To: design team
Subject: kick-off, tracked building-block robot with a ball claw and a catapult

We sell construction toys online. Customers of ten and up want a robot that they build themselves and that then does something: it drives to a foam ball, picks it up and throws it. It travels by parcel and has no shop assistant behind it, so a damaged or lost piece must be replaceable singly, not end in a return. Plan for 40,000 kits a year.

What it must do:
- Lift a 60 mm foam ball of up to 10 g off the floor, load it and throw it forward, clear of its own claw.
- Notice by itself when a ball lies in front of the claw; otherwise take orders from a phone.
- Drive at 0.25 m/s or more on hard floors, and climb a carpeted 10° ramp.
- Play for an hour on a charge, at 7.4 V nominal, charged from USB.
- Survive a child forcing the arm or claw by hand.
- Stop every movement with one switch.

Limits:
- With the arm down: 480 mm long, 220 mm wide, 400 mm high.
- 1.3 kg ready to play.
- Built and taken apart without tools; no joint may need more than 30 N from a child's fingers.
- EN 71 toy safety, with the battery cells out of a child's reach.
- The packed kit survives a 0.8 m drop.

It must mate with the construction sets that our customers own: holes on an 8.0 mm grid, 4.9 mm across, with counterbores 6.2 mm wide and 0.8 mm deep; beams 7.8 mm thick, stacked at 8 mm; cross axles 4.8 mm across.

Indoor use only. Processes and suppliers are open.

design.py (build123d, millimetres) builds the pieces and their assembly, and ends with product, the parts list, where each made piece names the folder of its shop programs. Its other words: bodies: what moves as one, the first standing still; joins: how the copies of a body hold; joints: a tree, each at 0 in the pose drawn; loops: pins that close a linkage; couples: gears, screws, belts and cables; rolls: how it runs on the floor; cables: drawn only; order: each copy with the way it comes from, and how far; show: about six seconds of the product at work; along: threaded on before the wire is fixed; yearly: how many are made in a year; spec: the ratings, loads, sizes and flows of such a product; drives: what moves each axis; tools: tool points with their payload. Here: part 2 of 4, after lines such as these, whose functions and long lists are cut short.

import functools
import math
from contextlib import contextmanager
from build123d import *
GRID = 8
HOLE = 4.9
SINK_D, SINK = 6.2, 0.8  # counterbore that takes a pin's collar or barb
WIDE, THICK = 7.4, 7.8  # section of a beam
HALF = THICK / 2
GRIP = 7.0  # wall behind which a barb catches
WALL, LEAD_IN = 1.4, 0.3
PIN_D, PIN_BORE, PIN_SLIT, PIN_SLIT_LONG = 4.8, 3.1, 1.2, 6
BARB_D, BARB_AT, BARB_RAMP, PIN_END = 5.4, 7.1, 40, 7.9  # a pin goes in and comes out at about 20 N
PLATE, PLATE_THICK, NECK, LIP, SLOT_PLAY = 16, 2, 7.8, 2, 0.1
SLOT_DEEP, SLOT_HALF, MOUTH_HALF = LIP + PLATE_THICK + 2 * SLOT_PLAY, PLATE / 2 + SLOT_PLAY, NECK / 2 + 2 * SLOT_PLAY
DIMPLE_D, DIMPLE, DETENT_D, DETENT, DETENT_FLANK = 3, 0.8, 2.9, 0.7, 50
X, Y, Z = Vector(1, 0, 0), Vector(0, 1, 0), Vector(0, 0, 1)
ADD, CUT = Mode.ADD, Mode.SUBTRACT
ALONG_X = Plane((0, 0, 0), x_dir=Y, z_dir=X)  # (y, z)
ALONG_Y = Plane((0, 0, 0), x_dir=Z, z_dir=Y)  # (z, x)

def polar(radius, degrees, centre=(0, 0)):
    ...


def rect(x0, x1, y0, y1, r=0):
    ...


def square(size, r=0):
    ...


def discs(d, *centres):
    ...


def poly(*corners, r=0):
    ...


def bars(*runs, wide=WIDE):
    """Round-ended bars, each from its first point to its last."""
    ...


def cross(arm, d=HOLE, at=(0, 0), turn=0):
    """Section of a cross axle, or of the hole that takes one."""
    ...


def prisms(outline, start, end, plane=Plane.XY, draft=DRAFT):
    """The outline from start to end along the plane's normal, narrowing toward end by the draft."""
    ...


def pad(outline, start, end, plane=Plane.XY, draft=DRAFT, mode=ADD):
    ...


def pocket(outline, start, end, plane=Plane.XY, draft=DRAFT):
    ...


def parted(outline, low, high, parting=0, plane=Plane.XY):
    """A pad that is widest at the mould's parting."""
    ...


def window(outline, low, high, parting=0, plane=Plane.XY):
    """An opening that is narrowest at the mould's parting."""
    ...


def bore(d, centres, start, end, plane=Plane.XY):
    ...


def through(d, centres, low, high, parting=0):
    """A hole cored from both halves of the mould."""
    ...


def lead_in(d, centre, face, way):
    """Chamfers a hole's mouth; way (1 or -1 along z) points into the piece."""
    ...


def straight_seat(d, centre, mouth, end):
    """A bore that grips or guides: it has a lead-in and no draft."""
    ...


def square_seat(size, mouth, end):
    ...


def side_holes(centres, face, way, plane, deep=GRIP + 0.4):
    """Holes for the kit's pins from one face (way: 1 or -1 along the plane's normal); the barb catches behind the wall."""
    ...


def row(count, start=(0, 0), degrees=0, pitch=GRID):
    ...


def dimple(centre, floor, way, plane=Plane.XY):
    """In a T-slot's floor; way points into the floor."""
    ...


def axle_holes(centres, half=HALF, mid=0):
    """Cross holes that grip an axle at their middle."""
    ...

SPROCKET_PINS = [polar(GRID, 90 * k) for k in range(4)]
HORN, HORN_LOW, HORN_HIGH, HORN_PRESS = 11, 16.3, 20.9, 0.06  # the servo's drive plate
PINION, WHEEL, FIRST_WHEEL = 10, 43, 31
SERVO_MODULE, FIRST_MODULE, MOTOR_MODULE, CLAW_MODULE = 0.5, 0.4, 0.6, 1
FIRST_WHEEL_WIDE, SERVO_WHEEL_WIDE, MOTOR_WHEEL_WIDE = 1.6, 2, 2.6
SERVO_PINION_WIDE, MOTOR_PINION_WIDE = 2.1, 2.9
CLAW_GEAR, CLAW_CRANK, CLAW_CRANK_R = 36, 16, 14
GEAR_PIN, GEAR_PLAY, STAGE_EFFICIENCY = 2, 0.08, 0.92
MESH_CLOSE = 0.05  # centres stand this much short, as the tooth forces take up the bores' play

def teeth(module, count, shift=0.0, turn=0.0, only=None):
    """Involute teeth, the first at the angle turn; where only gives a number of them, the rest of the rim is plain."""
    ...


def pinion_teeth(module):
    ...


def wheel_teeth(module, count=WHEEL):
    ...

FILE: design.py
def meshed(angle, count, heading, other_count):
    """The angle at which a gear that lies toward heading meshes with one that stands at angle."""
    return heading + 180 + (180 - count * (angle - heading)) / other_count


def pinion(module, wide, shaft):
    with BuildPart() as piece:
        pad(pinion_teeth(module), 0, wide, draft=0)
        straight_seat(shaft - 0.06, (0, 0), 0, wide)
    return piece.part


def compound_gear(wheel, wheel_wide, module, high):
    with BuildPart() as piece:
        pad(wheel, 0, wheel_wide, draft=0)
        pad(pinion_teeth(module), wheel_wide, high, draft=0)
        straight_seat(GEAR_PIN + GEAR_PLAY, (0, 0), 0, high)
    return piece.part


CLAW_GEAR_TEETH, CLAW_GEAR_TOP, CLAW_GEAR_FLOOR, CLAW_GEAR_BOSS_D = (-1.6, 2.2), 7, 3, 18.4
CRANK_SEAT, DOG, DOG_D, DOG_LONG, JOURNAL_LONG = 12, (CLAW_CRANK_R / 2, 0), 3.5, 5, 7


def claw_wheel(top, web):
    """Toothed rim, hollow boss up to top, and the hub that hangs from its web."""
    low, high = CLAW_GEAR_TEETH
    pad(teeth(CLAW_MODULE, CLAW_GEAR), low, high, draft=0)
    pad(discs(CLAW_GEAR_BOSS_D), high, top)
    pocket(discs(29), low, high - 2)
    pocket(discs(15), high - 2.1, web - 1.8)
    pad(discs(WIDE + 0.4), web - 1.7, -HALF)


def make_claw_drive_gear():
    """The servo's drive plate sits in its square socket; its journal runs in the spine."""
    with BuildPart() as piece:
        claw_wheel(CLAW_GEAR_TOP, CLAW_GEAR_FLOOR)
        pad(discs(HOLE - 0.2), -HALF, -HALF - JOURNAL_LONG)
        square_seat(HORN - HORN_PRESS, CLAW_GEAR_TOP, CLAW_GEAR_FLOOR)
        bore(2.2, [(0, 0)], -HALF - JOURNAL_LONG - 0.1, CLAW_GEAR_FLOOR + 0.1)
    return piece.part


def make_claw_gear():
    """Its dog drives the crank, so that the cross axle is only their shaft."""
    with BuildPart() as piece:
        claw_wheel(CRANK_SEAT, CRANK_SEAT)
        pad(discs(DOG_D, DOG), CRANK_SEAT, CRANK_SEAT + DOG_LONG)
        axle_holes([(0, 0)], (CRANK_SEAT + HALF) / 2, (CRANK_SEAT - HALF) / 2)
    return piece.part


def make_claw_crank():
    """A toothed sector with an arm along x; two alike mesh with their arms mirrored."""
    with BuildPart() as piece:
        pad(teeth(CLAW_MODULE, CLAW_CRANK, turn=90 + 90 / CLAW_CRANK, only=CLAW_CRANK // 2), -HALF, HALF, draft=0)
        parted(bars([(0, 0), (CLAW_CRANK_R, 0)]), -HALF, HALF)
        through(DOG_D + 0.1, [DOG], -HALF, HALF)
        axle_holes([(0, 0), (CLAW_CRANK_R, 0)])
        through(2, [polar(4.3, 45 + 90 * k) for k in range(4)], -HALF, HALF)
    return piece.part


# ---------------------------------------------------------------- bought parts, all
SCREW_D, SCREW_HEAD_D, SCREW_HEAD, SCREW_PILOT, SCREW_CLEAR, SCREW_SINK, BOSS_D = 2, 3.8, 1.66, 1.55, 2.2, 4.2, 4.4
PILOT_DEEPEST, PIN_SEAT = 18, 0.99  # a gear pin's seat is 1% under its size
VOLTS, CIRCUIT_OHMS = 7.4, 1.3  # cells, fuses, bridge and shunt in series with a motor
# Amps of a motor: idle, stalled, at its bridge's limit, and what its resettable fuse holds
SMALL_MOTOR = dict(d=12, flats=10, long=15, boss_d=4, boss=1.2, rear_d=5, rear=1.1, shaft=1.5, out=3.7, rpm=25000, idle=0.05, stall=1.1, limit=0.9, hold=0.35,
                   tags=[(0, s * 4, -15.5) for s in (-1, 1)], tag=(1.2, 0.3, 1))
TRACK_MOTOR = dict(d=20, flats=15, long=25, boss_d=6, boss=1.6, rear_d=10, rear=2, shaft=2, out=4.8, rpm=10300, idle=0.1, stall=1.3, limit=1.1, hold=0.5,
                   tags=[(-8.5, s * 5.4, -23) for s in (-1, 1)], tag=(2, 1.5, 0.3))
POT_D, POT_HIGH, POT_SHAFT, POT_FLAT = 10, 8.2, GEAR_PIN, 0.6
BUS_PLUG = dict(poles=3, pitch=1.5, wide=6, thick=3.6, deep=4.6)  # JST ZH
SWITCH_PLUG = dict(poles=2, pitch=1.5, wide=4.5, thick=3.6, deep=4.6)  # JST ZH; no other plug enters the switch's port
POWER_PLUG = dict(poles=2, pitch=2, wide=5.9, thick=4.8, deep=7.6)  # JST PH
SOCKET_WALL, PLUG_GRIP = 0.5, 8.4
PORT_TABS, PORT_BACK = 0.75, 1.4  # by which a side-entry ZH header is wider on each side, and deeper
CORE, BEND, TIE_WIDE, TIE_HEAD = 0.9, 2.7, 2.5, 4


def make_screw(long):
    with BuildPart() as piece:
        with BuildSketch(Plane.XZ):
            Polygon((0, -long), (0.2, -long), (SCREW_D / 2, 1.6 - long), (SCREW_D / 2, 0), (SCREW_HEAD_D / 2, 0), (SCREW_HEAD_D / 2, 0.96), (1.3, SCREW_HEAD), (0, SCREW_HEAD), align=None)
        revolve(axis=Axis.Z)
        pocket(cross(0.5, 2.2), SCREW_HEAD, 0.6, draft=0)
    return piece.part


def make_gear_pin(d, long):
    with BuildPart() as piece:
        Cylinder(d / 2, long, align=(Align.CENTER, Align.CENTER, Align.MIN))
        chamfer(piece.edges().filter_by(GeomType.CIRCLE), d / 10)
    return piece.part


def make_motor_can(size):
    """Its front face on z = 0, its flats toward x."""
    with BuildPart() as piece:
        with BuildSketch():
            Circle(size["d"] / 2)
            Rectangle(size["flats"], size["d"], mode=Mode.INTERSECT)
        extrude(amount=-size["long"])
        pad(discs(size["boss_d"]), 0, size["boss"], draft=0)
        pad(discs(size["rear_d"]), -size["long"], -size["long"] - size["rear"], draft=0)
        with Locations(*size["tags"]):
            Box(*size["tag"])
        pocket(discs(size["shaft"] + 0.06), size["boss"], 1 - size["long"], draft=0)
        pocket(discs(size["flats"] - 2), -1, 2 - size["long"], draft=0)
    return piece.part


def make_motor_rotor(size):
    with BuildPart() as piece:
        pad(discs(size["shaft"]), 1.1 - size["long"], size["out"], draft=0)
        pad(discs(size["flats"] - 2.6), -1.2, 2.2 - size["long"], draft=0)
    return piece.part


def make_potentiometer():
    with BuildPart() as piece:
        pad(discs(POT_D), 0, POT_HIGH, draft=0)
        pocket(discs(POT_SHAFT + 0.06), POT_HIGH, 2, draft=0)
        pocket(discs(POT_D - 2), 4, 2, draft=0)
    return piece.part


def make_potentiometer_shaft():
    top = SERVO_SHAFT_TOP - SERVO_BOARD_TOP
    with BuildPart() as piece:
        pad(discs(POT_SHAFT), 2.1, top, draft=0)
        pad(discs(POT_D - 2.6), 2.1, 3.9, draft=0)
        pocket(rect(POT_FLAT, 2, -2, 2), top, OUTPUT_WEB - SERVO_BOARD_TOP - 0.1, draft=0)
    return piece.part


def make_socket(size, tabs=0.0, back=0.0):
    """Its mouth toward z, at the height deep; the keyway lies toward y."""
    wide, thick, deep = size["wide"] / 2, size["thick"] / 2, size["deep"]
    with BuildPart() as piece:
        pad(rect(-wide - tabs, wide + tabs, -thick, thick), -back, deep, draft=0)
        pocket(rect(SOCKET_WALL + 0.02 - wide, wide - SOCKET_WALL - 0.02, SOCKET_WALL - thick, thick - SOCKET_WALL), deep, 1, draft=0)
        pocket(rect(-0.55, 0.55, 0, 2 * thick), deep, 1, draft=0)
    return piece.part


def make_plug(size):
    wide, thick, end = size["wide"] / 2 - SOCKET_WALL, size["thick"] / 2 - SOCKET_WALL, size["deep"] + PLUG_GRIP
    with BuildPart() as piece:
        pad(rect(-wide, wide, -thick, thick), 1, end, draft=0)
        pad(rect(-0.5, 0.5, 0, thick + 0.45), 1, size["deep"] + 1, draft=0)
        for z in (end, end - 2.4):  # ribs for the fingers, outside the case
            pad(rect(-wide - 0.7, wide + 0.7, -thick, thick, 0.5), z, z - 1.2, draft=0)
    return piece.part


def make_cable_tie():
    """Drawn tight round a lead that runs along z, its head toward x."""
    with BuildPart() as piece:
        pad(discs(2 * CORE + 2), 0, TIE_WIDE, draft=0)
        pad(rect(CORE + 0.2, CORE + TIE_HEAD, -TIE_HEAD / 2, TIE_HEAD / 2), 0, TIE_HEAD, draft=0)
        pocket(discs(2 * CORE), 0, TIE_WIDE, draft=0)
    return piece.part


def board(outline, thick, holes=(), hole_d=SCREW_CLEAR):
    """A bare board: its parts stand on the face toward z."""
    with BuildPart() as piece:
        pad(poly(*outline), 0, thick, draft=0)
        if holes:
            pocket(discs(hole_d, *holes), 0, thick, draft=0)
    return piece.part


def screw_wells(centres, face, seat, end, wall=1.1):
    """Bosses on the inside of a face; a screw's head goes down each to its seat, its shank on through end."""
    way = math.copysign(1, end - face)
    pad(discs(SCREW_SINK + 2 * wall + abs(end - face) * 0.03, *centres), face + way, end)
    bore(SCREW_SINK, centres, face - way * 0.1, seat)
    bore(SCREW_CLEAR, centres, seat - way * 0.1, end + way * 0.1)


def webs(centres, wall, wide, floor, end):
    """Joins each boss to the wall that lies at that x or y, so that no thin steel stands between them."""
    for x, y in centres:
        x0, x1, y0, y1 = (x, math.copysign(wall[0], x), y - wide / 2, y + wide / 2) if wall[0] else (x - wide / 2, x + wide / 2, y, math.copysign(wall[1], y))
        pad(rect(x0, x1, y0, y1), floor, end)


def screw_bosses(centres, floor, end):
    """Bosses with a pilot hole for a tapping screw, cored down to the floor or as far as a core pin reaches."""
    way, deep = math.copysign(1, end - floor), min(abs(end - floor), PILOT_DEEPEST)
    pad(discs(BOSS_D + abs(end - floor) * 0.02, *centres), floor - way * 0.2, end)
    bore(SCREW_PILOT - deep * 0.01, centres, end + way * 0.1, end - way * deep)


# ---------------------------------------------------------------- servo: z along its output, x toward its rear slot
SERVO_FRONT, SERVO_REAR, SERVO_SIDE, SERVO_FACE = -14, 34, 20, 16
SERVO_CASE, SERVO_CEILING, SERVO_SLOT_X = SERVO_SIDE - SLOT_DEEP, SERVO_FACE - WALL, SERVO_REAR - SLOT_DEEP
SERVO_SCREWS, SERVO_SCREW_SEAT = [(x, y) for x in (-10, 24.5) for y in (-10, 10)], -12.5
SERVO_SOCKETS, SERVO_SIDE_DETENT = [(18.6, -10), (18.6, 10)], -3.1
SERVO_DECK, SERVO_BOARD_TOP, SERVO_BOARD = (1.6, 3), -6.6, 1.0
SERVO_PIN_X = SERVO_MODULE * (PINION + WHEEL) / 2 - MESH_CLOSE
SERVO_MOTOR_X = SERVO_PIN_X + FIRST_MODULE * (PINION + FIRST_WHEEL) / 2
SERVO_GEAR_Z, SERVO_GEAR_HIGH = (3.2, 5.1, 7.6), 6.4
OUTPUT_RIM, OUTPUT_WEB, OUTPUT_TOP, OUTPUT_D, OUTPUT_SQUARE, OUTPUT_END = 10.1, 11.7, 14.4, 9, 6.2, 18.1
# Slip clutch: two noses on a spring ring of the output shaft lie in notches of its gear, and ride out of them at about 0.6 N m
CLUTCH_TOP, CLUTCH_R, CLUTCH_RING, CLUTCH_SPOKE, CLUTCH_LIFT, CLUTCH_FLANK = 13.1, 8.1, (6.7, 7.7), 2.4, 0.3, 50
CLUTCH_NOTCHES, CLUTCH_NOSES, CLUTCH_FILLET = range(0, 360, 30), (90, 270), 0.8
SERVO_SHAFT_TOP, HORN_SEAT, SERVO_PIN_LONG = 13.5, 19.1, 18
SERVO_PIN_TOP, SERVO_CRADLE = 15.5, -3.8
SERVO_PIN_BOSS_D, SERVO_PIN_BOSS_END = 3.8, 14.2  # carries the gear pin's upper end, beside the output gear
SERVO_WIRES = [(13.6, s * 8.4) for s in (-1, 1)]  # the motor's pads
LEDGE_X, LEDGE_Y, NOTCH_Y = (13.6, 15.6), 11.2, 12  # ribs of case and cover clamp the board beside its sockets, and clock it by two notches
SERVO_BOARD_HALF = [(-11.2, 6.4), (-6.4, 6.4), (-6.4, 13), (LEDGE_X[0], 13), (LEDGE_X[0], NOTCH_Y), (LEDGE_X[1], NOTCH_Y), (LEDGE_X[1], 13), (20.6, 13), (20.6, 6.8), (14.4, 6.8)]
SERVO_BOARD_OUTLINE = [(x, s * y) for s in (1, -1) for x, y in SERVO_BOARD_HALF[::s]]


def rear_slot(ease=0.0):
    return poly(*[(x, s * (y + ease)) for s in (1, -1) for x, y in [(SERVO_REAR + 1, MOUTH_HALF), (SERVO_REAR - LIP + ease, MOUTH_HALF), (SERVO_REAR - LIP + ease, SLOT_HALF), (SERVO_SLOT_X - ease, SLOT_HALF)][::s]])


def servo_cover(way, room_end):
    """What both covers share: their lips make the T-slots along the servo's sides."""
    joint, ceiling = way * SLOT_HALF, way * SERVO_CEILING
    pad(rect(SERVO_FRONT, SERVO_REAR, -SERVO_SIDE, SERVO_SIDE, 1.2), joint, way * SERVO_FACE)
    pocket(rect(SERVO_FRONT + WALL, room_end, WALL - SERVO_CASE, SERVO_CASE - WALL, 1), joint, ceiling)
    for s in (1, -1):
        pocket(rect(SERVO_FRONT + WALL, SERVO_REAR - WALL, s * SERVO_CASE, s * (SERVO_SIDE - LIP)), joint, ceiling)
        pad(rect(SERVO_FRONT + 1.2, SERVO_REAR - 1.2, s * (SERVO_SIDE - LIP), s * SERVO_SIDE), joint, way * MOUTH_HALF)
        pad(rect(-6, 11, s * 13.3, s * (SERVO_CASE - WALL - 0.03)), ceiling, way * (SLOT_HALF - 1.2))
        pad(rect(-6, 11, s * 14, s * (SERVO_CASE - 0.5)), ceiling, joint)
        for x in (3.5, 11.5):
            pocket(rect(x, x + 6, s * (SERVO_CASE + 0.3), s * (SERVO_SIDE - LIP - 0.3)), way * SERVO_FACE, way * (SERVO_CEILING - 0.1))


def make_servo_gear_cover():
    with BuildPart() as piece:
        servo_cover(1, SERVO_REAR - WALL)
        pad(rect(26.4, SERVO_REAR - 1, -11.7, 11.7), SERVO_CEILING + 0.2, SLOT_HALF)
        webs(SERVO_SCREWS[:2], (-SERVO_FRONT - 1, None), BOSS_D - 0.4, SERVO_CEILING, SLOT_HALF)
        screw_bosses(SERVO_SCREWS, SERVO_CEILING, SLOT_HALF)
        bore(HOLE, row(3, (30.2, -GRID), 90), SERVO_FACE + 0.1, SLOT_HALF + WALL)
        straight_seat(OUTPUT_D + 0.1, (0, 0), SERVO_CEILING, SERVO_FACE)
        pad(discs(SERVO_PIN_BOSS_D, (SERVO_PIN_X, 0)), SERVO_CEILING, SERVO_PIN_BOSS_END)
        straight_seat(GEAR_PIN + 0.02, (SERVO_PIN_X, 0), SERVO_PIN_BOSS_END, SERVO_PIN_TOP + 0.05)
        bore(1.4, [(SERVO_PIN_X, 0)], SERVO_FACE + 0.1, SERVO_PIN_TOP + 0.05)
    return piece.part


def make_servo_board_cover():
    rest = SERVO_BOARD_TOP - SERVO_BOARD
    with BuildPart() as piece:
        servo_cover(-1, SERVO_SLOT_X - WALL)
        for s in (1, -1):
            pocket(rect(SERVO_SLOT_X, SERVO_REAR - WALL, s * (SLOT_HALF + WALL), s * (SERVO_CASE - WALL)), -SLOT_HALF, -SERVO_CEILING)
        pocket(rear_slot(0.1), -SERVO_FACE, -SLOT_HALF)
        pad(rect(SERVO_SLOT_X - WALL - DIMPLE, SERVO_SLOT_X - 1, -3, 3), -SERVO_CEILING - 0.2, -SLOT_HALF)
        pocket(rect(SERVO_SLOT_X - DIMPLE - 0.1, SERVO_SLOT_X + 1, -DIMPLE_D / 2 - 0.2, DIMPLE_D / 2 + 0.2), -SERVO_FACE, -SLOT_HALF)  # leads the detent's stud in
        screw_wells(SERVO_SCREWS, -SERVO_FACE, SERVO_SCREW_SEAT, -SLOT_HALF)
        pad(discs(WIDE + 0.4), -SERVO_CEILING - 0.2, rest)
        bore(PIN_D + 0.15, [(0, 0)], -SERVO_FACE - 0.1, rest + 0.1)
        for s in (1, -1):
            pad(rect(LEDGE_X[0] + 0.3, LEDGE_X[1] - 0.3, s * (LEDGE_Y - 1), s * (SERVO_CASE - WALL - 0.03)), -SERVO_CEILING, rest)
            pad(rect(LEDGE_X[0] + 0.3, LEDGE_X[1] - 0.3, s * 14, s * (SERVO_CASE - 0.5)), -SERVO_CEILING, -SLOT_HALF)
        for x, y in SERVO_SOCKETS:
            pocket(rect(x - 2, x + 2, y - 2.8, y + 2.8), -SERVO_FACE, 0.1 - SERVO_CEILING)
    return piece.part


def make_servo_case():
    low, high = SERVO_DECK
    room = rect(SERVO_FRONT + WALL, SERVO_SLOT_X - WALL, WALL - SERVO_CASE, SERVO_CASE - WALL, 1)
    flat = SERVO_MOTOR_X - SMALL_MOTOR["flats"] / 2 - 0.05
    with BuildPart() as piece:
        parted(rect(SERVO_FRONT, SERVO_REAR, -SERVO_CASE, SERVO_CASE, 1.2), -SLOT_HALF, SLOT_HALF)
        pocket(room, SLOT_HALF, high)
        pocket(room, -SLOT_HALF, low)
        window(rear_slot(0.085), -SLOT_HALF, SLOT_HALF)
        for s in (1, -1):
            window(rect(SERVO_SLOT_X, SERVO_REAR - WALL, s * (SLOT_HALF + WALL), s * (SERVO_CASE - WALL)), -SLOT_HALF, SLOT_HALF)
            pad(rect(SERVO_SIDE_DETENT - 2.4, SERVO_SIDE_DETENT + 2.4, s * (SERVO_CASE - WALL - 0.6), s * (SERVO_CASE - 0.5)), low, SERVO_CRADLE)
            dimple((0, SERVO_SIDE_DETENT), s * SERVO_CASE, -s, ALONG_Y)
        for x, y in SERVO_SCREWS:
            wall = SERVO_FRONT + 1 if x < 0 else SERVO_SLOT_X - 1
            for start, end in ((high, SLOT_HALF), (low, -SLOT_HALF)):
                pad(bars([(x, y), (x, math.copysign(SERVO_CASE - 3, y))], wide=BOSS_D + 0.2), start, end)
                pad(rect(x, wall, y - 0.7, math.copysign(SERVO_CASE - 3, y) + 0.7), start, end)
        through(SCREW_CLEAR, SERVO_SCREWS, -SLOT_HALF, SLOT_HALF)
        pad(discs(4.6), high, SERVO_GEAR_Z[1] - 0.1)
        pad(discs(POT_D + 2.6), low, low - 2.4)
        straight_seat(POT_D + 0.06, (0, 0), low - 2.4, low)
        straight_seat(POT_SHAFT + GEAR_PLAY, (0, 0), low, SERVO_GEAR_Z[1])
        pad(rect(SERVO_PIN_X - 2.2, flat, -2.4, 2.4), low, SERVO_CRADLE)
        pad(rect(2 * SERVO_MOTOR_X - flat, SERVO_SLOT_X - 1, -2.2, 2.2), low, SERVO_CRADLE)
        dimple((0, 0), SERVO_SLOT_X, -1, ALONG_X)
        for s in (1, -1):
            pad(rect(SERVO_MOTOR_X - 0.7, SERVO_MOTOR_X + 0.7, s * (SMALL_MOTOR["d"] / 2 + 0.03), s * 8), low, SERVO_CRADLE)
            pad(rect(LEDGE_X[0] - 0.04, LEDGE_X[1] + 0.04, s * LEDGE_Y, s * (SERVO_CASE - 0.5)), low, SERVO_BOARD_TOP)
            pad(rect(LEDGE_X[0] + 0.05, LEDGE_X[1] - 0.05, s * (NOTCH_Y + 0.05), s * (SERVO_CASE - 0.7)), SERVO_BOARD_TOP, SERVO_BOARD_TOP - SERVO_BOARD + 0.1, draft=5)
        straight_seat(GEAR_PIN * PIN_SEAT, (SERVO_PIN_X, 0), high, SERVO_PIN_TOP - SERVO_PIN_LONG)
        straight_seat(SMALL_MOTOR["boss_d"] - 0.06, (SERVO_MOTOR_X, 0), low, high)
    return piece.part


def make_servo_pinion():
    return pinion(FIRST_MODULE, SERVO_PINION_WIDE, SMALL_MOTOR["shaft"])


def make_servo_first_gear():
    return compound_gear(wheel_teeth(FIRST_MODULE, FIRST_WHEEL), FIRST_WHEEL_WIDE, SERVO_MODULE, SERVO_GEAR_Z[2] - SERVO_GEAR_Z[0] - 0.1)


def make_servo_gear():
    return compound_gear(wheel_teeth(SERVO_MODULE), SERVO_WHEEL_WIDE, SERVO_MODULE, SERVO_GEAR_HIGH)


def make_servo_last_gear():
    """Sintered steel, like the output gear that it drives."""
    return make_servo_gear()


def clutch_noses(angles, tip):
    """The clutch's noses out to the radius tip, or the notches that they lie in."""
    root = CLUTCH_RING[1] - 0.3
    half = lambda r: 0.35 + (CLUTCH_R + CLUTCH_LIFT - r) / math.tan(math.radians(CLUTCH_FLANK))
    with BuildSketch() as outline:
        with Locations(*[Rot(0, 0, angle) for angle in angles]):
            Polygon((root, -half(root)), (tip, -half(tip)), (tip, half(tip)), (root, half(root)), align=None)
    return outline.faces()


def make_servo_output_gear():
    """A cup over the clutch; its web turns on the output shaft when that slips."""
    with BuildPart() as piece:
        pad(wheel_teeth(SERVO_MODULE), OUTPUT_RIM, OUTPUT_TOP, draft=0)
        pocket(clutch_noses(CLUTCH_NOTCHES, CLUTCH_R + CLUTCH_LIFT + 0.1), OUTPUT_RIM, CLUTCH_TOP, draft=0)
        straight_seat(2 * CLUTCH_R, (0, 0), OUTPUT_RIM, CLUTCH_TOP)
        straight_seat(OUTPUT_D + GEAR_PLAY / 2, (0, 0), CLUTCH_TOP, OUTPUT_TOP)
    return piece.part


def make_servo_output_shaft():
    """Keyed to the potentiometer, so that the servo keeps its zero when the clutch slips."""
    inner, outer = CLUTCH_RING
    with BuildSketch() as spring:
        Circle(outer)
        Circle(inner, mode=CUT)
        add(clutch_noses(CLUTCH_NOSES, CLUTCH_R + CLUTCH_LIFT))
        Rectangle(inner + outer, CLUTCH_SPOKE)
        Circle(OUTPUT_D / 2)
        fillet([corner for corner in spring.vertices() if abs(corner.Y) > 0.1 and math.hypot(corner.X, corner.Y) < CLUTCH_R], CLUTCH_FILLET)
    with BuildSketch() as keyed:
        Circle(POT_SHAFT / 2 - 0.01)
        with Locations((POT_FLAT + 1, 0)):
            Rectangle(2, 2, mode=CUT)
    with BuildPart() as piece:
        pad(spring.faces(), OUTPUT_RIM, CLUTCH_TOP, draft=0)
        pad(discs(OUTPUT_D), CLUTCH_TOP, HORN_LOW, draft=0)
        pad(square(OUTPUT_SQUARE), HORN_LOW, OUTPUT_END, draft=0)
        bore(6.8, [(0, 0)], OUTPUT_RIM - 0.1, OUTPUT_WEB)
        pocket(keyed.faces(), OUTPUT_WEB, SERVO_SHAFT_TOP + 0.1, draft=0)
        lead_in(POT_SHAFT, (0, 0), OUTPUT_WEB, 1)
        bore(SCREW_PILOT + 0.03, [(0, 0)], OUTPUT_END + 0.1, SERVO_SHAFT_TOP + 0.1)
    return piece.part


def make_servo_drive_plate():
    with BuildPart() as piece:
        pad(square(HORN), HORN_LOW, HORN_HIGH, draft=0)
        chamfer(piece.edges().filter_by(Axis.Z), 0.5)
        square_seat(OUTPUT_SQUARE + 0.04, HORN_LOW, OUTPUT_END)
        bore(SCREW_SINK, [(0, 0)], HORN_HIGH + 0.1, HORN_SEAT)
        bore(SCREW_CLEAR, [(0, 0)], HORN_SEAT + 0.1, OUTPUT_END)
    return piece.part


def make_servo_board():
    return board(SERVO_BOARD_OUTLINE, SERVO_BOARD)


# ---------------------------------------------------------------- track motor box: z along its output from the inner face, x toward the output's end
BOX_CAP, BOX_SEAM, BOX_END, BOX_SIDE, BOX_HIGH, BOX_WALL = -68, -45, 17, 20.1, 39.8, 1.5
BOX_FLOOR, BOX_DECK, BOX_BEARING, BOX_BOSS_TOP = 1.15, (26.2, 27.9), 46, 52
SLEEVE_D, SLEEVE_PRESS, SLEEVE_LAND = 10, 0.09, 2.5  # the output's plain bearing, shut in between its shoulder and the hub
BOX_SCREWS, BOX_SCREW_SEAT = [(x, y) for x in (-36, 12.5) for y in (-14.5, 14.5)], 23
BOX_CENTRES = MOTOR_MODULE * (PINION + WHEEL) / 2 - MESH_CLOSE
BOX_MOTOR_HEADING = 145
BOX_PIN, BOX_MOTOR = (-BOX_CENTRES, 0), polar(BOX_CENTRES, BOX_MOTOR_HEADING)
BOX_GEAR_Z, BOX_GEAR_HIGH = (28.1, 31.2), 6.8
SHAFT_RIM, SHAFT_WEB, SHAFT_TOP, SHAFT_D, SHAFT_SQUARE, SHAFT_END = 34.2, 35.1, 38.1, 8, 5.4, 57.5
OUTPUT_PIN_FOOT, OUTPUT_PIN_LONG = BOX_DECK[0] - 2.4, 18
HUB_LOW, HUB_D, HUB_SEAT = 56, 24.8, 59
CAP_WALL, CAP_FLOOR = 1.1, 1.2
CAP_SIDE_HOLES = [(BOX_CAP + x, y) for x in (4, 12) for y in (-2 * GRID, 2 * GRID)]
CAP_END_HOLES = [(y, z - 0.1) for y in (-GRID, GRID) for z in (12, 20)]
CAP_SCREWS, CAP_LEAD, CAP_SEAT, LEAD_HOLE, LEAD_STOP = [(0, 7), (0, 22)], (0, 14.5), BOX_SEAM - 6, 3.2, BOX_SEAM + 7.6


def box_outline(inset=0.0):
    corners = [(BOX_SEAM + inset, BOX_SIDE - inset), (BOX_END - inset, BOX_SIDE - inset), (BOX_END - inset, inset - BOX_SIDE), (BOX_SEAM + inset, inset - BOX_SIDE)]
    with BuildSketch() as outline:
        Polygon(*corners[::-1], align=None)
        fillet(outline.vertices().group_by(Axis.X)[-1], 4.6 - inset)
    return outline.faces()


def make_motor_case():
    low, high = BOX_DECK
    with BuildPart() as piece:
        pad(box_outline(), high, 0)
        pocket(box_outline(BOX_WALL), high, BOX_FLOOR)
        pad(rect(BOX_SEAM + 1, LEAD_STOP, -2.3, 2.3), BOX_FLOOR, low)
        webs(BOX_SCREWS, (None, BOX_SIDE - 1), 6, BOX_FLOOR, low)
        webs(BOX_SCREWS[2:], (BOX_END - 1, None), 4, BOX_FLOOR, low)
        screw_wells(BOX_SCREWS, 0, BOX_SCREW_SEAT, low)
        bore(SCREW_PILOT, CAP_SCREWS, BOX_SEAM - 0.1, LEAD_STOP + 0.2, ALONG_X)
        bore(LEAD_HOLE - 0.6, [CAP_LEAD], BOX_SEAM - 0.1, LEAD_STOP + 0.2, ALONG_X)
        for s in (1, -1):
            y = BOX_MOTOR[1] + s * (TRACK_MOTOR["flats"] / 2 + 0.05)
            pad(rect(BOX_MOTOR[0] - 4, BOX_MOTOR[0] + 4, y, y + s * (1.9 if s > 0 else 1.4)), BOX_FLOOR, 8)
        pad(discs(TRACK_MOTOR["rear_d"] + 2.6, BOX_MOTOR), 0, -TRACK_MOTOR["rear"])  # seat of the motor's rear boss, between the two boxes
        straight_seat(TRACK_MOTOR["rear_d"] + 0.1, BOX_MOTOR, BOX_FLOOR, BOX_FLOOR - TRACK_MOTOR["rear"] - 0.1)
    return piece.part


def make_motor_deck():
    """It lies in the case, and its four tapered spigots lead the cover on."""
    (low, high), inset = BOX_DECK, BOX_WALL + 0.05
    side, front, rear = BOX_SIDE - inset - 0.02, BOX_END - inset - 0.02, BOX_SEAM + inset + 0.02
    spigots = rect(-28, 4, side - WALL, side) + rect(-28, 4, -side, WALL - side) + rect(front - WALL, front, -9, 9) + rect(rear, rear + WALL, -9, 9)
    with BuildPart() as piece:
        pad(box_outline(inset), high, low)
        pad(spigots, high, high + 1.5, draft=10)
        pad(discs(5), low, low - 3.5)
        pad(discs(4.4, BOX_PIN), high, BOX_GEAR_Z[1] - 0.1)
        straight_seat(GEAR_PIN * PIN_SEAT, (0, 0), high, OUTPUT_PIN_FOOT)
        straight_seat(GEAR_PIN * PIN_SEAT, BOX_PIN, BOX_GEAR_Z[1] - 0.1, low + 0.9)
        straight_seat(TRACK_MOTOR["boss_d"] - 0.06, BOX_MOTOR, low, high)
        bore(SCREW_CLEAR, BOX_SCREWS, low - 0.1, high + 0.1)
    return piece.part


def make_motor_cover():
    joint, ceiling = BOX_DECK[1], BOX_HIGH - BOX_WALL
    with BuildPart() as piece:
        pad(box_outline(), joint, BOX_HIGH)
        pocket(box_outline(BOX_WALL), joint, ceiling)
        webs(BOX_SCREWS[2:], (BOX_END - 1, None), 3.6, ceiling, joint)
        screw_bosses(BOX_SCREWS, ceiling, joint)
        pad(discs(SHAFT_D + 4.4), BOX_HIGH, BOX_BOSS_TOP)
        pad(discs(26), BOX_HIGH, BOX_HIGH + 0.8, draft=30)
        pad(discs(4.6, BOX_PIN), BOX_HIGH, BOX_HIGH + 2.9)
        bore(SHAFT_D + 0.6, [(0, 0)], ceiling - 0.1, BOX_BEARING + 0.1)
        lead_in(SHAFT_D + 0.7, (0, 0), ceiling, 1)
        straight_seat(SLEEVE_D - SLEEVE_PRESS, (0, 0), BOX_BOSS_TOP, BOX_BEARING)
        bore(SLEEVE_D - SLEEVE_PRESS + 0.01, [(0, 0)], BOX_BOSS_TOP + 0.1, BOX_BEARING + SLEEVE_LAND)
        straight_seat(GEAR_PIN + 0.02, BOX_PIN, ceiling, BOX_HIGH + 1.8)
    return piece.part


def make_output_sleeve():
    with BuildPart() as piece:
        pad(discs(SLEEVE_D), BOX_BEARING, BOX_BOSS_TOP, draft=0)
        pocket(discs(SHAFT_D + GEAR_PLAY), BOX_BEARING, BOX_BOSS_TOP, draft=0)
    return piece.part


def make_motor_cap():
    """The box's end with its pin holes; as moulded: x and y are the box's y and z, z runs toward the box."""
    deep, seat = BOX_SEAM - BOX_CAP, CAP_SEAT - BOX_CAP
    with BuildPart() as piece:
        pad(rect(-BOX_SIDE, BOX_SIDE, 0, BOX_HIGH, 0.6), deep, 0)
        pocket(rect(CAP_WALL - BOX_SIDE, BOX_SIDE - CAP_WALL, BOX_WALL, BOX_HIGH - BOX_WALL), deep, CAP_FLOOR)
        for s in (1, -1):
            for y0, y1 in ((0.6, GRIP), (BOX_HIGH - GRIP, BOX_HIGH - 0.6)):
                pad(rect(s * 12.2, s * (BOX_SIDE - 0.6), y0, y1), CAP_FLOOR, 15.8)
        pad(discs(WIDE, *CAP_END_HOLES), CAP_FLOOR, GRIP)
        side_holes(CAP_END_HOLES, 0.1, 1, Plane.XY)
        screw_wells(CAP_SCREWS, 0, seat, deep)
        bore(LEAD_HOLE, [CAP_LEAD], -0.1, BOX_WALL + 0.1)
        for face, way in ((0, 1), (BOX_HIGH, -1)):
            side_holes([(x - BOX_CAP, y) for x, y in CAP_SIDE_HOLES], face, way, ALONG_Y)
    return piece.part


def make_motor_pinion():
    return pinion(MOTOR_MODULE, MOTOR_PINION_WIDE, TRACK_MOTOR["shaft"])


def make_motor_gear():
    return compound_gear(wheel_teeth(MOTOR_MODULE), MOTOR_WHEEL_WIDE, MOTOR_MODULE, BOX_GEAR_HIGH)


def make_motor_output_gear():
    with BuildPart() as piece:
        pad(wheel_teeth(MOTOR_MODULE), SHAFT_RIM, SHAFT_TOP, draft=0)
        pocket(discs(19), SHAFT_RIM, SHAFT_WEB)
        pad(discs(SHAFT_D + 0.3), SHAFT_TOP, BOX_BEARING - 0.2)
        pad(discs(SHAFT_D), BOX_BEARING - 0.2, BOX_BOSS_TOP + 0.2, draft=0)  # the journal
        chamfer(piece.edges().group_by(Axis.Z)[-1], LEAD_IN)
        pad(square(SHAFT_SQUARE, 0.6), BOX_BOSS_TOP + 0.2, SHAFT_END)
        straight_seat(GEAR_PIN + GEAR_PLAY, (0, 0), SHAFT_WEB, OUTPUT_PIN_FOOT + OUTPUT_PIN_LONG + 0.5)
        bore(SCREW_PILOT, [(0, 0)], SHAFT_END + 0.1, BOX_BEARING)
    return piece.part


def make_motor_hub():
    foot, face = BOX_BOSS_TOP + 0.2, HUB_LOW + THICK
    with BuildPart() as piece:
        pad(discs(HUB_D), face, face - 1.8)
        for centre in SPROCKET_PINS:
            pad(discs(WIDE + 0.4, centre), face - 1.7, face - GRIP)
        pad(discs(10.4), face - 1.7, foot)
        side_holes(SPROCKET_PINS, face, -1, Plane.XY, deep=GRIP + 0.1)
        pocket(square(SHAFT_SQUARE + 0.1), foot, SHAFT_END)
        pocket(square(SHAFT_SQUARE + 2 * LEAD_IN), foot, foot + LEAD_IN, draft=45)
        bore(HOLE, [(0, 0)], face + 0.1, HUB_SEAT)
        bore(SCREW_CLEAR, [(0, 0)], HUB_SEAT + 0.1, SHAFT_END)
    return piece.part


# ---------------------------------------------------------------- controller and battery, in the tail's own axes
CASE_FRONT, CASE_REAR, CASE_SIDE, CASE_R, CASE_WALL = -14.9, 91.9, 51.9, 6, 1.8
CASE_BOTTOM, CASE_JOINT, CASE_TOP, CASE_SEAM = -28, -8, 12, -4.4
CASE_BEVEL = 3  # rests on the towers' blocks
CASE_SIDE_GROUPS = [(0, 3, 2), (32, 3, 1), (64, 3, 2)]  # first hole, holes along, rows from the top
CASE_FRONT_GROUPS = [(-40, 2, 2), (0, 1, 2), (32, 2, 2)]
CASE_SCREWS, CASE_SCREW_SEAT = [(x, y) for x in (4, 72) for y in (-36, 36)], -14
MAIN_BOARD_TOP, MAIN_BOARD, MAIN_BOARD_SIDE = -10, 1.6, 48.5
PORT_X, PORT_Z, PORT_HALF, PORT_MOUTH = (24, 34, 44, 54), -13.9, (3.9, 2.7), MAIN_BOARD_SIDE
USB_X, USB_Y, USB_Z, USB_HALF = 89.6, 24, -13, (6, 4)
LAMP, LAMP_D = (USB_Y + 8.6, USB_Z), 2
MAIN_BOARD_OUTLINE = [(-6, -MAIN_BOARD_SIDE), (80, -MAIN_BOARD_SIDE), (80, USB_Y - 13), (82, USB_Y - 11), (USB_X, USB_Y - 11), (USB_X, USB_Y + 11), (82, USB_Y + 11), (80, USB_Y + 13), (80, MAIN_BOARD_SIDE), (-6, MAIN_BOARD_SIDE)]
BAY_FRONT, BAY_SIDE, BAY_FLOOR = 16, 28, -3.2
BATTERY_FRONT, BATTERY_SIDE, BATTERY_JOINT, BATTERY_WALL = BAY_FRONT + 0.3, BAY_SIDE - 0.3, 4.5, 1.4
TAB_HOLES, TAB_SUNK, TAB_THICK, TAB_END = [(s * GRID / 2, -12.5) for s in (1, -1)], 0.8, 2, 98.2
CONTACT_HALF, CONTACT_LONG, CONTACT_HIGH, BLADE, BLADE_PITCH = 6, 6, 5, (4, 0.6, 3), 3
CELLS, CELLS_X = (62, 48, 11.4), 57


def hole_group(first, count, rows):
    return [(x, GRID - GRID * k) for x, _ in row(count, (first, 0)) for k in range(rows)]


def group_cores(first, count, rows):
    return [(x + GRID / 2, GRID / 2) for x, _ in row(count - 1, (first, 0))] * (rows - 1)


def case_outline(inset=0.0):
    return rect(CASE_FRONT + inset, CASE_REAR - inset, inset - CASE_SIDE, CASE_SIDE - inset, CASE_R - inset)

def case_seams(face):
    """A shallow groove up each side, from that face of a shell to the joint."""
    for s in (1, -1):
        pocket(rect(CASE_SEAM - 0.5, CASE_SEAM + 0.5, s * (CASE_SIDE - 0.5), s * (CASE_SIDE + 1)), face, CASE_JOINT)


def blade_window():
    return prisms(rect(BAY_FRONT - 3, BAY_FRONT + BLADE[0] + 0.6, 1 - CONTACT_HALF, CONTACT_HALF - 1), BAY_FLOOR - CASE_WALL - 0.1, BATTERY_JOINT)


def port_windows(s):
    holes = [face for x in PORT_X for face in rect(PORT_Z - PORT_HALF[1], PORT_Z + PORT_HALF[1], x - PORT_HALF[0], x + PORT_HALF[0])]
    return prisms(holes, s * (CASE_SIDE + 0.1), s * (CASE_SIDE - 3), ALONG_Y)


def usb_window():
    return prisms(rect(USB_Y - USB_HALF[0], USB_Y + USB_HALF[0], USB_Z - USB_HALF[1], USB_Z + USB_HALF[1], 1.5), CASE_REAR + 0.1, CASE_REAR - 3, ALONG_X)


def make_controller_top():
    ceiling, barb_room = CASE_TOP - CASE_WALL, GRID + BARB_D / 2 + 0.1
    with BuildPart() as piece:
        pad(case_outline(), CASE_JOINT, CASE_TOP)
        fillet(piece.edges().group_by(Axis.Z)[-1], 0.8)
        case_seams(CASE_TOP)
        pocket(case_outline(CASE_WALL), CASE_JOINT, ceiling)
        pad(rect(BAY_FRONT - CASE_WALL, CASE_REAR - 1, -BAY_SIDE - CASE_WALL, BAY_SIDE + CASE_WALL, 2), ceiling, BAY_FLOOR - CASE_WALL)
        pocket(rect(BAY_FRONT, CASE_REAR + 5, -BAY_SIDE, BAY_SIDE, 1), CASE_TOP, BAY_FLOOR)
        add(blade_window(), mode=CUT)
        for group in CASE_SIDE_GROUPS:
            first, count, rows = group
            for s in (1, -1):
                pad(rect(first - 3.9, first + (count - 1) * GRID + 3.9, s * (CASE_SIDE - GRIP), s * (CASE_SIDE - 1)), ceiling, 2 * GRID - rows * GRID - WIDE / 2)
                pocket(rect(first - 3.4, first + (count - 1) * GRID + 3.4, s * (CASE_SIDE - GRIP - 1.8), s * (CASE_SIDE - GRIP)), ceiling - 0.1, barb_room)
                side_holes([(z, x) for x, z in hole_group(*group)], s * CASE_SIDE, -s, ALONG_Y)
                bore(2.4, [(z, x) for x, z in group_cores(*group)], s * (CASE_SIDE + 0.1), s * (CASE_SIDE - 5.4), ALONG_Y)
        for group in CASE_FRONT_GROUPS:
            first, count, rows = group
            pad(rect(CASE_FRONT + 1, CASE_FRONT + GRIP, first - 3.9, first + (count - 1) * GRID + 3.9), ceiling, -WIDE / 2)
            pocket(rect(CASE_FRONT + GRIP, CASE_FRONT + GRIP + 1.8, first - 3.4, first + (count - 1) * GRID + 3.4), ceiling - 0.1, barb_room)
            side_holes(hole_group(*group), CASE_FRONT, 1, ALONG_X)
            bore(2.4, group_cores(*group), CASE_FRONT - 0.1, CASE_FRONT + 5.4, ALONG_X)
        screw_bosses(CASE_SCREWS, ceiling, MAIN_BOARD_TOP)
    return piece.part


def make_controller_bottom():
    floor, block = CASE_BOTTOM + CASE_WALL, CASE_REAR - TAB_SUNK - GRIP
    bevel = lambda inset: poly((CASE_BOTTOM - 1, CASE_FRONT - 1), (CASE_BOTTOM + CASE_BEVEL + inset + 1, CASE_FRONT - 1), (CASE_BOTTOM - 1, CASE_FRONT + CASE_BEVEL + inset + 1))
    with BuildPart() as piece:
        pad(case_outline(), CASE_JOINT, CASE_BOTTOM)
        fillet(piece.edges().group_by(Axis.Z)[0], 0.8)
        case_seams(CASE_BOTTOM)
        pocket(bevel(0), -60, 60, ALONG_Y, draft=0)
        with BuildPart(mode=CUT):
            pad(case_outline(CASE_WALL), CASE_JOINT, floor)
            pocket(bevel(CASE_WALL * math.sqrt(2)), -60, 60, ALONG_Y, draft=0)
        for s in (1, -1):  # ribs whose ends locate the top shell
            for x in (12, 66):
                pad(rect(x - 0.7, x + 0.7, s * (CASE_SIDE - 3.1), s * (CASE_SIDE - 0.8)), floor, CASE_JOINT)
                pad(rect(x - 0.5, x + 0.5, s * (CASE_SIDE - 2.9), s * (CASE_SIDE - CASE_WALL - 0.05)), CASE_JOINT, CASE_JOINT + 1.5)
        screw_wells(CASE_SCREWS, CASE_BOTTOM, CASE_SCREW_SEAT, MAIN_BOARD_TOP - MAIN_BOARD)
        pad(rect(block, CASE_REAR - 1, -8, 8), floor, CASE_JOINT - 0.4)
        pocket(rect(block + WALL, CASE_REAR - CASE_WALL, -6.4, 6.4), CASE_BOTTOM, TAB_HOLES[0][1] - 4)
        side_holes(TAB_HOLES, CASE_REAR - TAB_SUNK, -1, ALONG_X)
        bore(SINK_D, TAB_HOLES, CASE_REAR + 0.1, CASE_REAR - TAB_SUNK, ALONG_X)
        bore(LAMP_D, [LAMP], CASE_REAR + 0.1, CASE_REAR - CASE_WALL - 0.6, ALONG_X)
        add(usb_window() + port_windows(1) + port_windows(-1), mode=CUT)
    return piece.part


def make_main_board():
    return board(MAIN_BOARD_OUTLINE, MAIN_BOARD, CASE_SCREWS)


def battery_outline(inset=0.0):
    return rect(BATTERY_FRONT + inset, CASE_REAR - inset, inset - BATTERY_SIDE, BATTERY_SIDE - inset, 2.4 - inset)


def make_battery_lid():
    with BuildPart() as piece:
        pad(battery_outline(), BATTERY_JOINT, CASE_TOP)
        fillet(piece.edges().group_by(Axis.Z)[-1], 0.6)
        pocket(battery_outline(BATTERY_WALL), BATTERY_JOINT, CASE_TOP - BATTERY_WALL)
        for s in (1, -1):
            pad(rect(BATTERY_FRONT + 10, CASE_REAR - 10, s * (BATTERY_SIDE - 2.7), s * (BATTERY_SIDE - BATTERY_WALL - 0.02)), CASE_TOP - BATTERY_WALL, BATTERY_JOINT - 1.5)
            pad(rect(BATTERY_FRONT + 10, CASE_REAR - 10, s * (BATTERY_SIDE - 2), s * (BATTERY_SIDE - 0.5)), CASE_TOP - BATTERY_WALL, BATTERY_JOINT)
    return piece.part


def battery_notch():
    return prisms(rect(BATTERY_FRONT - 1, BATTERY_FRONT + 2, -CONTACT_HALF - 0.09, CONTACT_HALF + 0.09), BATTERY_JOINT, BAY_FLOOR + BATTERY_WALL)


def make_battery_case():
    floor = BAY_FLOOR + BATTERY_WALL
    with BuildPart() as piece:
        pad(battery_outline(), BATTERY_JOINT, BAY_FLOOR)
        pocket(battery_outline(BATTERY_WALL), BATTERY_JOINT, floor)
        add(battery_notch(), mode=CUT)
        pad(rect(CASE_REAR - 1, CASE_REAR + 0.1 + TAB_THICK, -9, 9), BATTERY_JOINT, BAY_FLOOR)
        pad(rect(CASE_REAR + 0.05, CASE_REAR + TAB_THICK, -8.9, 8.9), BAY_FLOOR, TAB_HOLES[0][1] - 4.2)
        pad(bars(TAB_HOLES), CASE_REAR + 1, TAB_END, ALONG_X)
        bore(HOLE - 0.04, TAB_HOLES, TAB_END + 0.1, CASE_REAR - 0.1, ALONG_X)
    return piece.part


def make_cells():
    with BuildPart() as piece:
        Box(*CELLS, align=(Align.CENTER, Align.CENTER, Align.MIN))
        fillet(piece.edges().filter_by(Axis.X), 2)
    return piece.part


def blades(play=0.0):
    long, thick, high = BLADE
    return [face for y in (-BLADE_PITCH, 0, BLADE_PITCH) for face in rect(y - thick / 2 - play, y + thick / 2 + play, 1.6 - play, 1.6 + high + play)]


def make_battery_socket():
    """In the battery's front wall: x into the battery, z from its floor."""
    with BuildPart() as piece:
        pad(rect(0, CONTACT_LONG, -CONTACT_HALF, CONTACT_HALF), 0, BATTERY_JOINT - BAY_FLOOR - BATTERY_WALL, draft=0)
        pocket(blades(0.01), 0, BLADE[0] + 0.5, ALONG_X, draft=0)
    return piece.part


def make_battery_blades():
    """Stands on the main board; about the same origin as the socket that it enters."""
    with BuildPart() as piece:
        pad(rect(-2.4 - CONTACT_LONG, -2.4, -CONTACT_HALF, CONTACT_HALF), MAIN_BOARD_TOP - BAY_FLOOR - BATTERY_WALL, CONTACT_HIGH + 1, draft=0)
        pad(blades(), -3, BLADE[0], ALONG_X, draft=0)
    return piece.part


# ---------------------------------------------------------------- power switch: x across the robot, y up, z forward from the joint
SWITCH_HALF, SWITCH_HIGH, SWITCH_BACK, SWITCH_FRONT = 19.9, 24, -12.2, 4
SWITCH_EYES, SWITCH_SCREWS, SWITCH_SEAT = [(s * 2 * GRID, 12) for s in (1, -1)], [(s * GRID, 8.5) for s in (1, -1)], 1.6
SWITCH_FEET = [(SWITCH_BACK + WIDE / 2, s * 2 * GRID) for s in (1, -1)]
SLIDER_BODY, SLIDER_KNOB, SLIDER_THROW, SLIDER_Z, SWITCH_LEAD_Z = (11.6, 5.6, 6), 3, 3, -3, -1.3


def switch_outline(inset=0.0):
    return rect(inset - SWITCH_HALF, SWITCH_HALF - inset, inset, SWITCH_HIGH - inset, 1.8 - inset)


def switch_notches():
    """For the knob and for the lead."""
    half = (SLIDER_KNOB + SLIDER_THROW) / 2 + 0.3
    return prisms(rect(-half, half, SWITCH_HIGH - 2, SWITCH_HIGH + 1), 0, SLIDER_Z - SLIDER_KNOB / 2 - 0.3) + prisms(rect(-1.3, 1.3, -1, 2), 0, 2 * SWITCH_LEAD_Z)


def switch_eyes(face, way, deep):
    """Pin holes in raised bosses; way points into the box."""
    pad(discs(THICK - 0.4, *SWITCH_EYES), face, face - way * SINK, draft=5)
    side_holes(SWITCH_EYES, face - way * SINK, way, Plane.XY, deep=deep + SINK + 0.1)


def make_switch_back():
    floor, (long, high, thick) = SWITCH_BACK + WALL, SLIDER_BODY
    ledge = SWITCH_HIGH - WALL - high
    with BuildPart() as piece:
        pad(switch_outline(), 0, SWITCH_BACK)
        pocket(switch_outline(WALL), 0, floor)
        for _, x in SWITCH_FEET:
            pad(rect(x - math.copysign(3.9, x), x + math.copysign(3.2, x), 0.6, GRIP), floor, SWITCH_BACK + WIDE + 0.2)
            pocket(rect(x - 1.8, x + 1.8, GRIP + 0.05, GRID + 0.6), floor + 0.1, floor - 0.45)  # room for a pin's barb
        pad(discs(WIDE - 0.4, *SWITCH_EYES), floor, 0)
        switch_eyes(SWITCH_BACK, 1, -SWITCH_BACK)
        screw_bosses(SWITCH_SCREWS, floor, 0)
        side_holes(SWITCH_FEET, 0, 1, ALONG_Y)
        for s in (1, -1):
            pad(rect(s * (long / 2 + 0.02), s * (long / 2 + 1.4), ledge - 1, SWITCH_HIGH - 0.6), floor, 0)
            pad(rect(s * 2, s * 3.4, ledge + 1.6, SWITCH_HIGH - 0.6), floor, -thick)
            pad(rect(s * 4.4, s * (long / 2 + 1.4), ledge - 1.4, ledge + 0.02), floor, 0)
        add(switch_notches(), mode=CUT)
    return piece.part


def make_switch_front():
    with BuildPart() as piece:
        pad(switch_outline(), 0, SWITCH_FRONT)
        pocket(switch_outline(WALL), 0, SWITCH_FRONT - WALL)
        pad(discs(WIDE - 0.4, *SWITCH_EYES), SWITCH_FRONT - WALL, 0)
        pad(rect(-4, 4, SWITCH_HIGH - 6, SWITCH_HIGH - 4.6), SWITCH_FRONT - WALL, 0)
        switch_eyes(SWITCH_FRONT, -1, SWITCH_FRONT)
        screw_wells(SWITCH_SCREWS, SWITCH_FRONT, SWITCH_SEAT, 0)
    return piece.part


def make_slide_switch():
    """Its top face at y = 0, with the slot in which its knob runs."""
    long, high, thick = SLIDER_BODY
    run, side = (SLIDER_KNOB + SLIDER_THROW) / 2, SLIDER_KNOB / 2 + 0.05
    with BuildPart() as piece:
        pad(rect(-long / 2, long / 2, -high, 0), -thick / 2, thick / 2, draft=0)
        pocket(rect(-side, side, -run, run), 0, -2, ALONG_Y, draft=0)
        pad([face for x in (-3, 0) for face in rect(-0.2, 0.2, x - 0.6, x + 0.6)], -high, -high - 2, ALONG_Y, draft=0)
    return piece.part


def make_switch_knob():
    with BuildPart() as piece:
        pad(square(SLIDER_KNOB), -1.95, WALL + 0.8, ALONG_Y, draft=0)
    return piece.part


# ---------------------------------------------------------------- infrared sensor: x across the robot, y up, z forward from its back
SENSOR_HALF, SENSOR_HIGH, SENSOR_JOINT, SENSOR_FRONT = 22, 9.6, 7, 26.5
SENSOR_AT = (3.9, 29.9)  # its back's middle, in the arm
SENSOR_LUG_Y = 32 - SENSOR_AT[1]
SENSOR_LUGS = [(SENSOR_AT[0] - x, s * 2 * GRID) for x in (8, 16) for s in (1, -1)]
SENSOR_SCREWS, SENSOR_BOARD, SENSOR_SOCKET = [(s * 17.6, -5.2) for s in (1, -1)], 1.6, (4.2, 4.6)
SENSOR_BOARD_Z, SENSOR_SEAT = SENSOR_JOINT, 3
SENSOR_BOARD_OUTLINE = [(-20.2, -7.8), (20.2, -7.8), (20.2, 7.8), (-20.2, 7.8)]
EYES, EYE_D, EYE_LENS_D, EYE_HIGH = [(s * 8.2, 0) for s in (1, -1)], 17.4, 13.4, (3.4, 6.4)
EYE_BORE, BAFFLE = 13.6, 1.2


def sensor_outline(inset=0.0):
    return rect(inset - SENSOR_HALF, SENSOR_HALF - inset, inset - SENSOR_HIGH, SENSOR_HIGH - inset, 2.4 - inset)


def sensor_notches():
    return prisms([face for s in (1, -1) for face in rect(s * (SENSOR_HALF - 2), s * (SENSOR_HALF + 1), -3, 2.6)], SENSOR_JOINT, SENSOR_JOINT - 1.6)


def make_sensor_back():
    with BuildPart() as piece:
        pad(sensor_outline(), SENSOR_JOINT, 0)
        pocket(sensor_outline(WALL), SENSOR_JOINT, WALL)
        for s in (1, -1):
            pad(rect(s * 2 * GRID - HALF, s * 2 * GRID + HALF, SENSOR_LUG_Y - HALF, SENSOR_LUG_Y + HALF), 0, SENSOR_LUGS[-1][0] - WIDE / 2)
        add(sensor_notches(), mode=CUT)
        fillet(piece.edges().group_by(Axis.Z)[0].filter_by(Axis.Y), 3.2)
        screw_wells(SENSOR_SCREWS, 0, SENSOR_SEAT, SENSOR_BOARD_Z, wall=0.95)
        for way in (1, -1):
            side_holes(SENSOR_LUGS, SENSOR_LUG_Y + way * HALF, -way, ALONG_Y, deep=HALF)
        x, y = SENSOR_SOCKET
        pocket(rect(x - 3.1, x + 3.1, y - 2, y + 2), 0, WALL + 0.1)
    return piece.part


def make_sensor_front():
    ceiling = SENSOR_FRONT - WALL
    with BuildPart() as piece:
        pad(sensor_outline(), SENSOR_JOINT, SENSOR_FRONT)
        fillet(piece.edges().group_by(Axis.Z)[-1], 1.6)
        pocket(sensor_outline(WALL), SENSOR_JOINT, ceiling)
        for s in (1, -1):  # the raised side plates
            pad(rect(s * (SENSOR_HALF - 1), s * (SENSOR_HALF + 0.6), -7.6, 7.6), SENSOR_JOINT, SENSOR_FRONT - 4)
        fillet([e for e in piece.edges().filter_by(Axis.X) if abs(e.center().Z - SENSOR_FRONT + 4) < 0.1], 7)
        webs(SENSOR_SCREWS, (None, SENSOR_HIGH - 1), 4, ceiling, SENSOR_BOARD_Z + SENSOR_BOARD)
        webs(SENSOR_SCREWS, (SENSOR_HALF - 1, None), 4, ceiling, SENSOR_BOARD_Z + SENSOR_BOARD)
        screw_bosses(SENSOR_SCREWS, ceiling, SENSOR_BOARD_Z + SENSOR_BOARD)
        # A baffle from the board out between the caps keeps the emitter's light off the receiver
        pad(rect(-BAFFLE / 2 - 0.1, BAFFLE / 2 + 0.1, 1 - SENSOR_HIGH, SENSOR_HIGH - 1), ceiling, SENSOR_BOARD_Z + SENSOR_BOARD)
        pad(rect(-BAFFLE / 2, BAFFLE / 2, -4.4, 4.4), SENSOR_FRONT, SENSOR_FRONT + EYE_HIGH[0])
        bore(EYE_BORE + 0.1, EYES, SENSOR_FRONT + 0.1, ceiling - 0.1)
    return piece.part


def make_sensor_eyes():
    """A lens cap of infrared-clear plastic, one for each eye: its back on z = 0, its flat toward -x against the baffle."""
    (step, top), flat_x = EYE_HIGH, BAFFLE / 2 + 0.05 - EYES[0][0]
    with BuildPart() as piece:
        pad(discs(EYE_D), 0, step)
        pocket(rect(flat_x + 0.04, -EYE_D, -EYE_D, EYE_D), step, 0)
        pad(discs(EYE_LENS_D), step, top)
        pad(discs(EYE_BORE), 0, -WALL - 0.6)
        chamfer(piece.edges().group_by(Axis.Z)[0], LEAD_IN)
        bore(EYE_LENS_D - 2.6, [(0, 0)], -WALL - 0.7, top - 1.2)
    return piece.part


def make_sensor_board():
    return board(SENSOR_BOARD_OUTLINE, SENSOR_BOARD, SENSOR_SCREWS)


# ================================================================ how the pieces stand, hold and go together
PLACES, BODIES, JOINS, STEPS = {}, {"chassis": []}, [], [[]]
JOINTS, COUPLES, LOOPS, DRIVES, CABLES = [], [], [], [], []
SIDES = {-1: "left", 1: "right"}
ORIGIN = (0, 0, 0)


def at(origin=ORIGIN, x=X, z=Z):
    return Plane(origin, x_dir=x, z_dir=z).location


def flat(x, y, z, heading=0, up=1):
    """A piece whose holes stand upright."""
    return at((x, y, z), (*polar(1, heading), 0), Z * up)


def upright(x, y, z, heading=0, face=-1):
    """A piece whose holes lie along y; it heads from x toward z."""
    along, up = polar(1, heading)
    return at((x, y, z), (along, 0, up), Y * face)


def heading_of(a, b):
    return math.degrees(math.atan2(b[1] - a[1], b[0] - a[0]))


def knee(a, a_long, b, b_long, hand):
    """Where two bars that start at a and b meet, to the left (1) or right (-1) of the line from a to b."""
    apart = math.dist(a, b)
    return polar(a_long, heading_of(a, b) + hand * math.degrees(math.acos((a_long ** 2 + apart ** 2 - b_long ** 2) / (2 * a_long * apart))), a)


def join(first, others, how="snap"):
    JOINS.extend([first, other, how] for other in others)


class Axes:
    """A body, and the axes in which its pieces are laid out."""

    def __init__(self, body, place):
        self.body, self.place = body, place
        BODIES.setdefault(body, [])

    def inner(self, place=Location(), body=None):
        return Axes(body or self.body, self.place * place)

    def point(self, spot):
        return [round(v, 4) for v in (self.place * Pos(*spot)).position]

    def way(self, direction):
        return [round(v, 6) for v in (self.place * Pos(*direction)).position - self.place.position]

    def step(self, copy, come, travel):
        STEPS[-1].append({"put": [copy]} | ({"from": self.way(come), "travel": travel} if come else {}))

    def put(self, name, place=Location(), come=None, on=(), how="snap", travel=18, with_last=False):
        """One copy: it comes from that side and is joined to what on lists."""
        PLACES.setdefault(name, []).append(self.place * place)
        copy = f"{name}-{len(PLACES[name])}"
        BODIES[self.body].append(copy)
        STEPS[-1][-1]["put"].append(copy) if with_last else self.step(copy, come, travel)
        join(copy, on, how)
        return copy

    def pins(self, hosts, come, holes, name="Pin", long_end_first=False):
        """Pins that come from that side into the holes with these middles."""
        slit = X if abs(come.Z) > 0.9 else Z
        return [self.put(name, at(Vector(hole) + come * GRID / 2, -come if long_end_first else come, slit), come, hosts) for hole in holes]

    def tie(self, place):
        """A cable tie behind a wall takes the pull on a lead."""
        self.put("Cable tie", place)
        STEPS[-1][-1]["in_place"] = "tied"

    def screws(self, long, come, seats):
        return [self.put(f"Screw {long}", at(seat, Z if abs(come.X) > 0.9 else X, come), come, travel=long + 16) for seat in seats]

    @contextmanager
    def group(self, name, come=None, travel=18):
        """Pieces that are put together aside, and then go on as one."""
        STEPS.append([])
        yield
        steps = STEPS.pop()
        STEPS[-1].append({"group": name, "steps": steps})
        self.step(f"@{name}", come, travel)

    def hinge(self, moves, spot, axis, **more):
        JOINTS.append({"name": moves, "type": "hinge", "on": self.body, "moves": moves, "at": self.point(spot), "axis": self.way(axis), **more})

    def along(self, *spots):
        """A stretch of a lead: each spot is a point, or a point and the way that the lead runs there."""
        return [[self.body, self.point(spot[0]), self.way(spot[1])] if len(spot) == 2 else [self.body, self.point(spot)] for spot in spots]


def lead(*stretches, cores=1, d=CORE, pitch=CORE, tails=None):
    """A ribbon of so many cores, which fan out to their terminals' pitch at its first end; tails: where each goes on alone."""
    spots = [spot for stretch in stretches for spot in stretch]
    points, across, sides = [Vector(spot[1]) for spot in spots], Y + X / 100, []
    for k, spot in enumerate(spots):
        way = Vector(spot[2]) if len(spot) > 2 else (points[min(k + 1, len(spots) - 1)] - points[max(k - 1, 0)]).normalized()
        across = (across - way * across.dot(way)).normalized()
        sides.append(across * (d if k else pitch))
    for core in range(cores):
        run = [point + side * (core - (cores - 1) / 2) for point, side in zip(points, sides)]
        way = [[spot[0], [round(v, 3) for v in point], *spot[2:]] for spot, point in zip(spots, run)]
        CABLES.append({"d": d, "finish": "black rubber", "through": way + (tails[core] if tails else [])})


def bus_lead(*stretches):
    lead(*stretches, cores=BUS_PLUG["poles"], pitch=BUS_PLUG["pitch"])


def mesh(follows, drive, ratio, between):
    COUPLES.append({"follows": follows, "drive": drive, "ratio": ratio, "between": between})


def spur_train(case, joint, angle, stages):
    """The bodies of a gear train, from its output gear at that angle back to the rotor. A stage is a centre and the teeth of the wheel before it."""
    bodies, centre = [case.inner(flat(0, 0, 0, angle), joint)], (0, 0)
    for k, (next_centre, wheel) in enumerate(stages):
        angle, centre = meshed(angle, wheel, heading_of(centre, next_centre), PINION), next_centre
        bodies.append(case.inner(flat(*centre, 0, angle), f"{joint} gear {len(stages) - k - 1}" if k < len(stages) - 1 else f"{joint} rotor"))
        case.hinge(bodies[-1].body, (*centre, 0), Z)
    return bodies


def drive(joint, by, motor, ratio, stages):
    """Rated at the current that the motor's fuse holds, and peak at what its bridge or the cells let through."""
    per_amp = VOLTS * (1 - motor["idle"] / motor["stall"]) / (motor["rpm"] * math.pi / 30) * ratio * STAGE_EFFICIENCY ** len(stages)
    most = min(motor["limit"], VOLTS / (VOLTS / motor["stall"] + CIRCUIT_OHMS))
    rated, peak = (math.floor(100 * per_amp * (amps - motor["idle"])) / 100 for amps in (motor["hold"], most))
    DRIVES.append({"joint": joint, "by": by, "rated": rated, "peak": peak, "speed": round(6 * motor["rpm"] / ratio)})
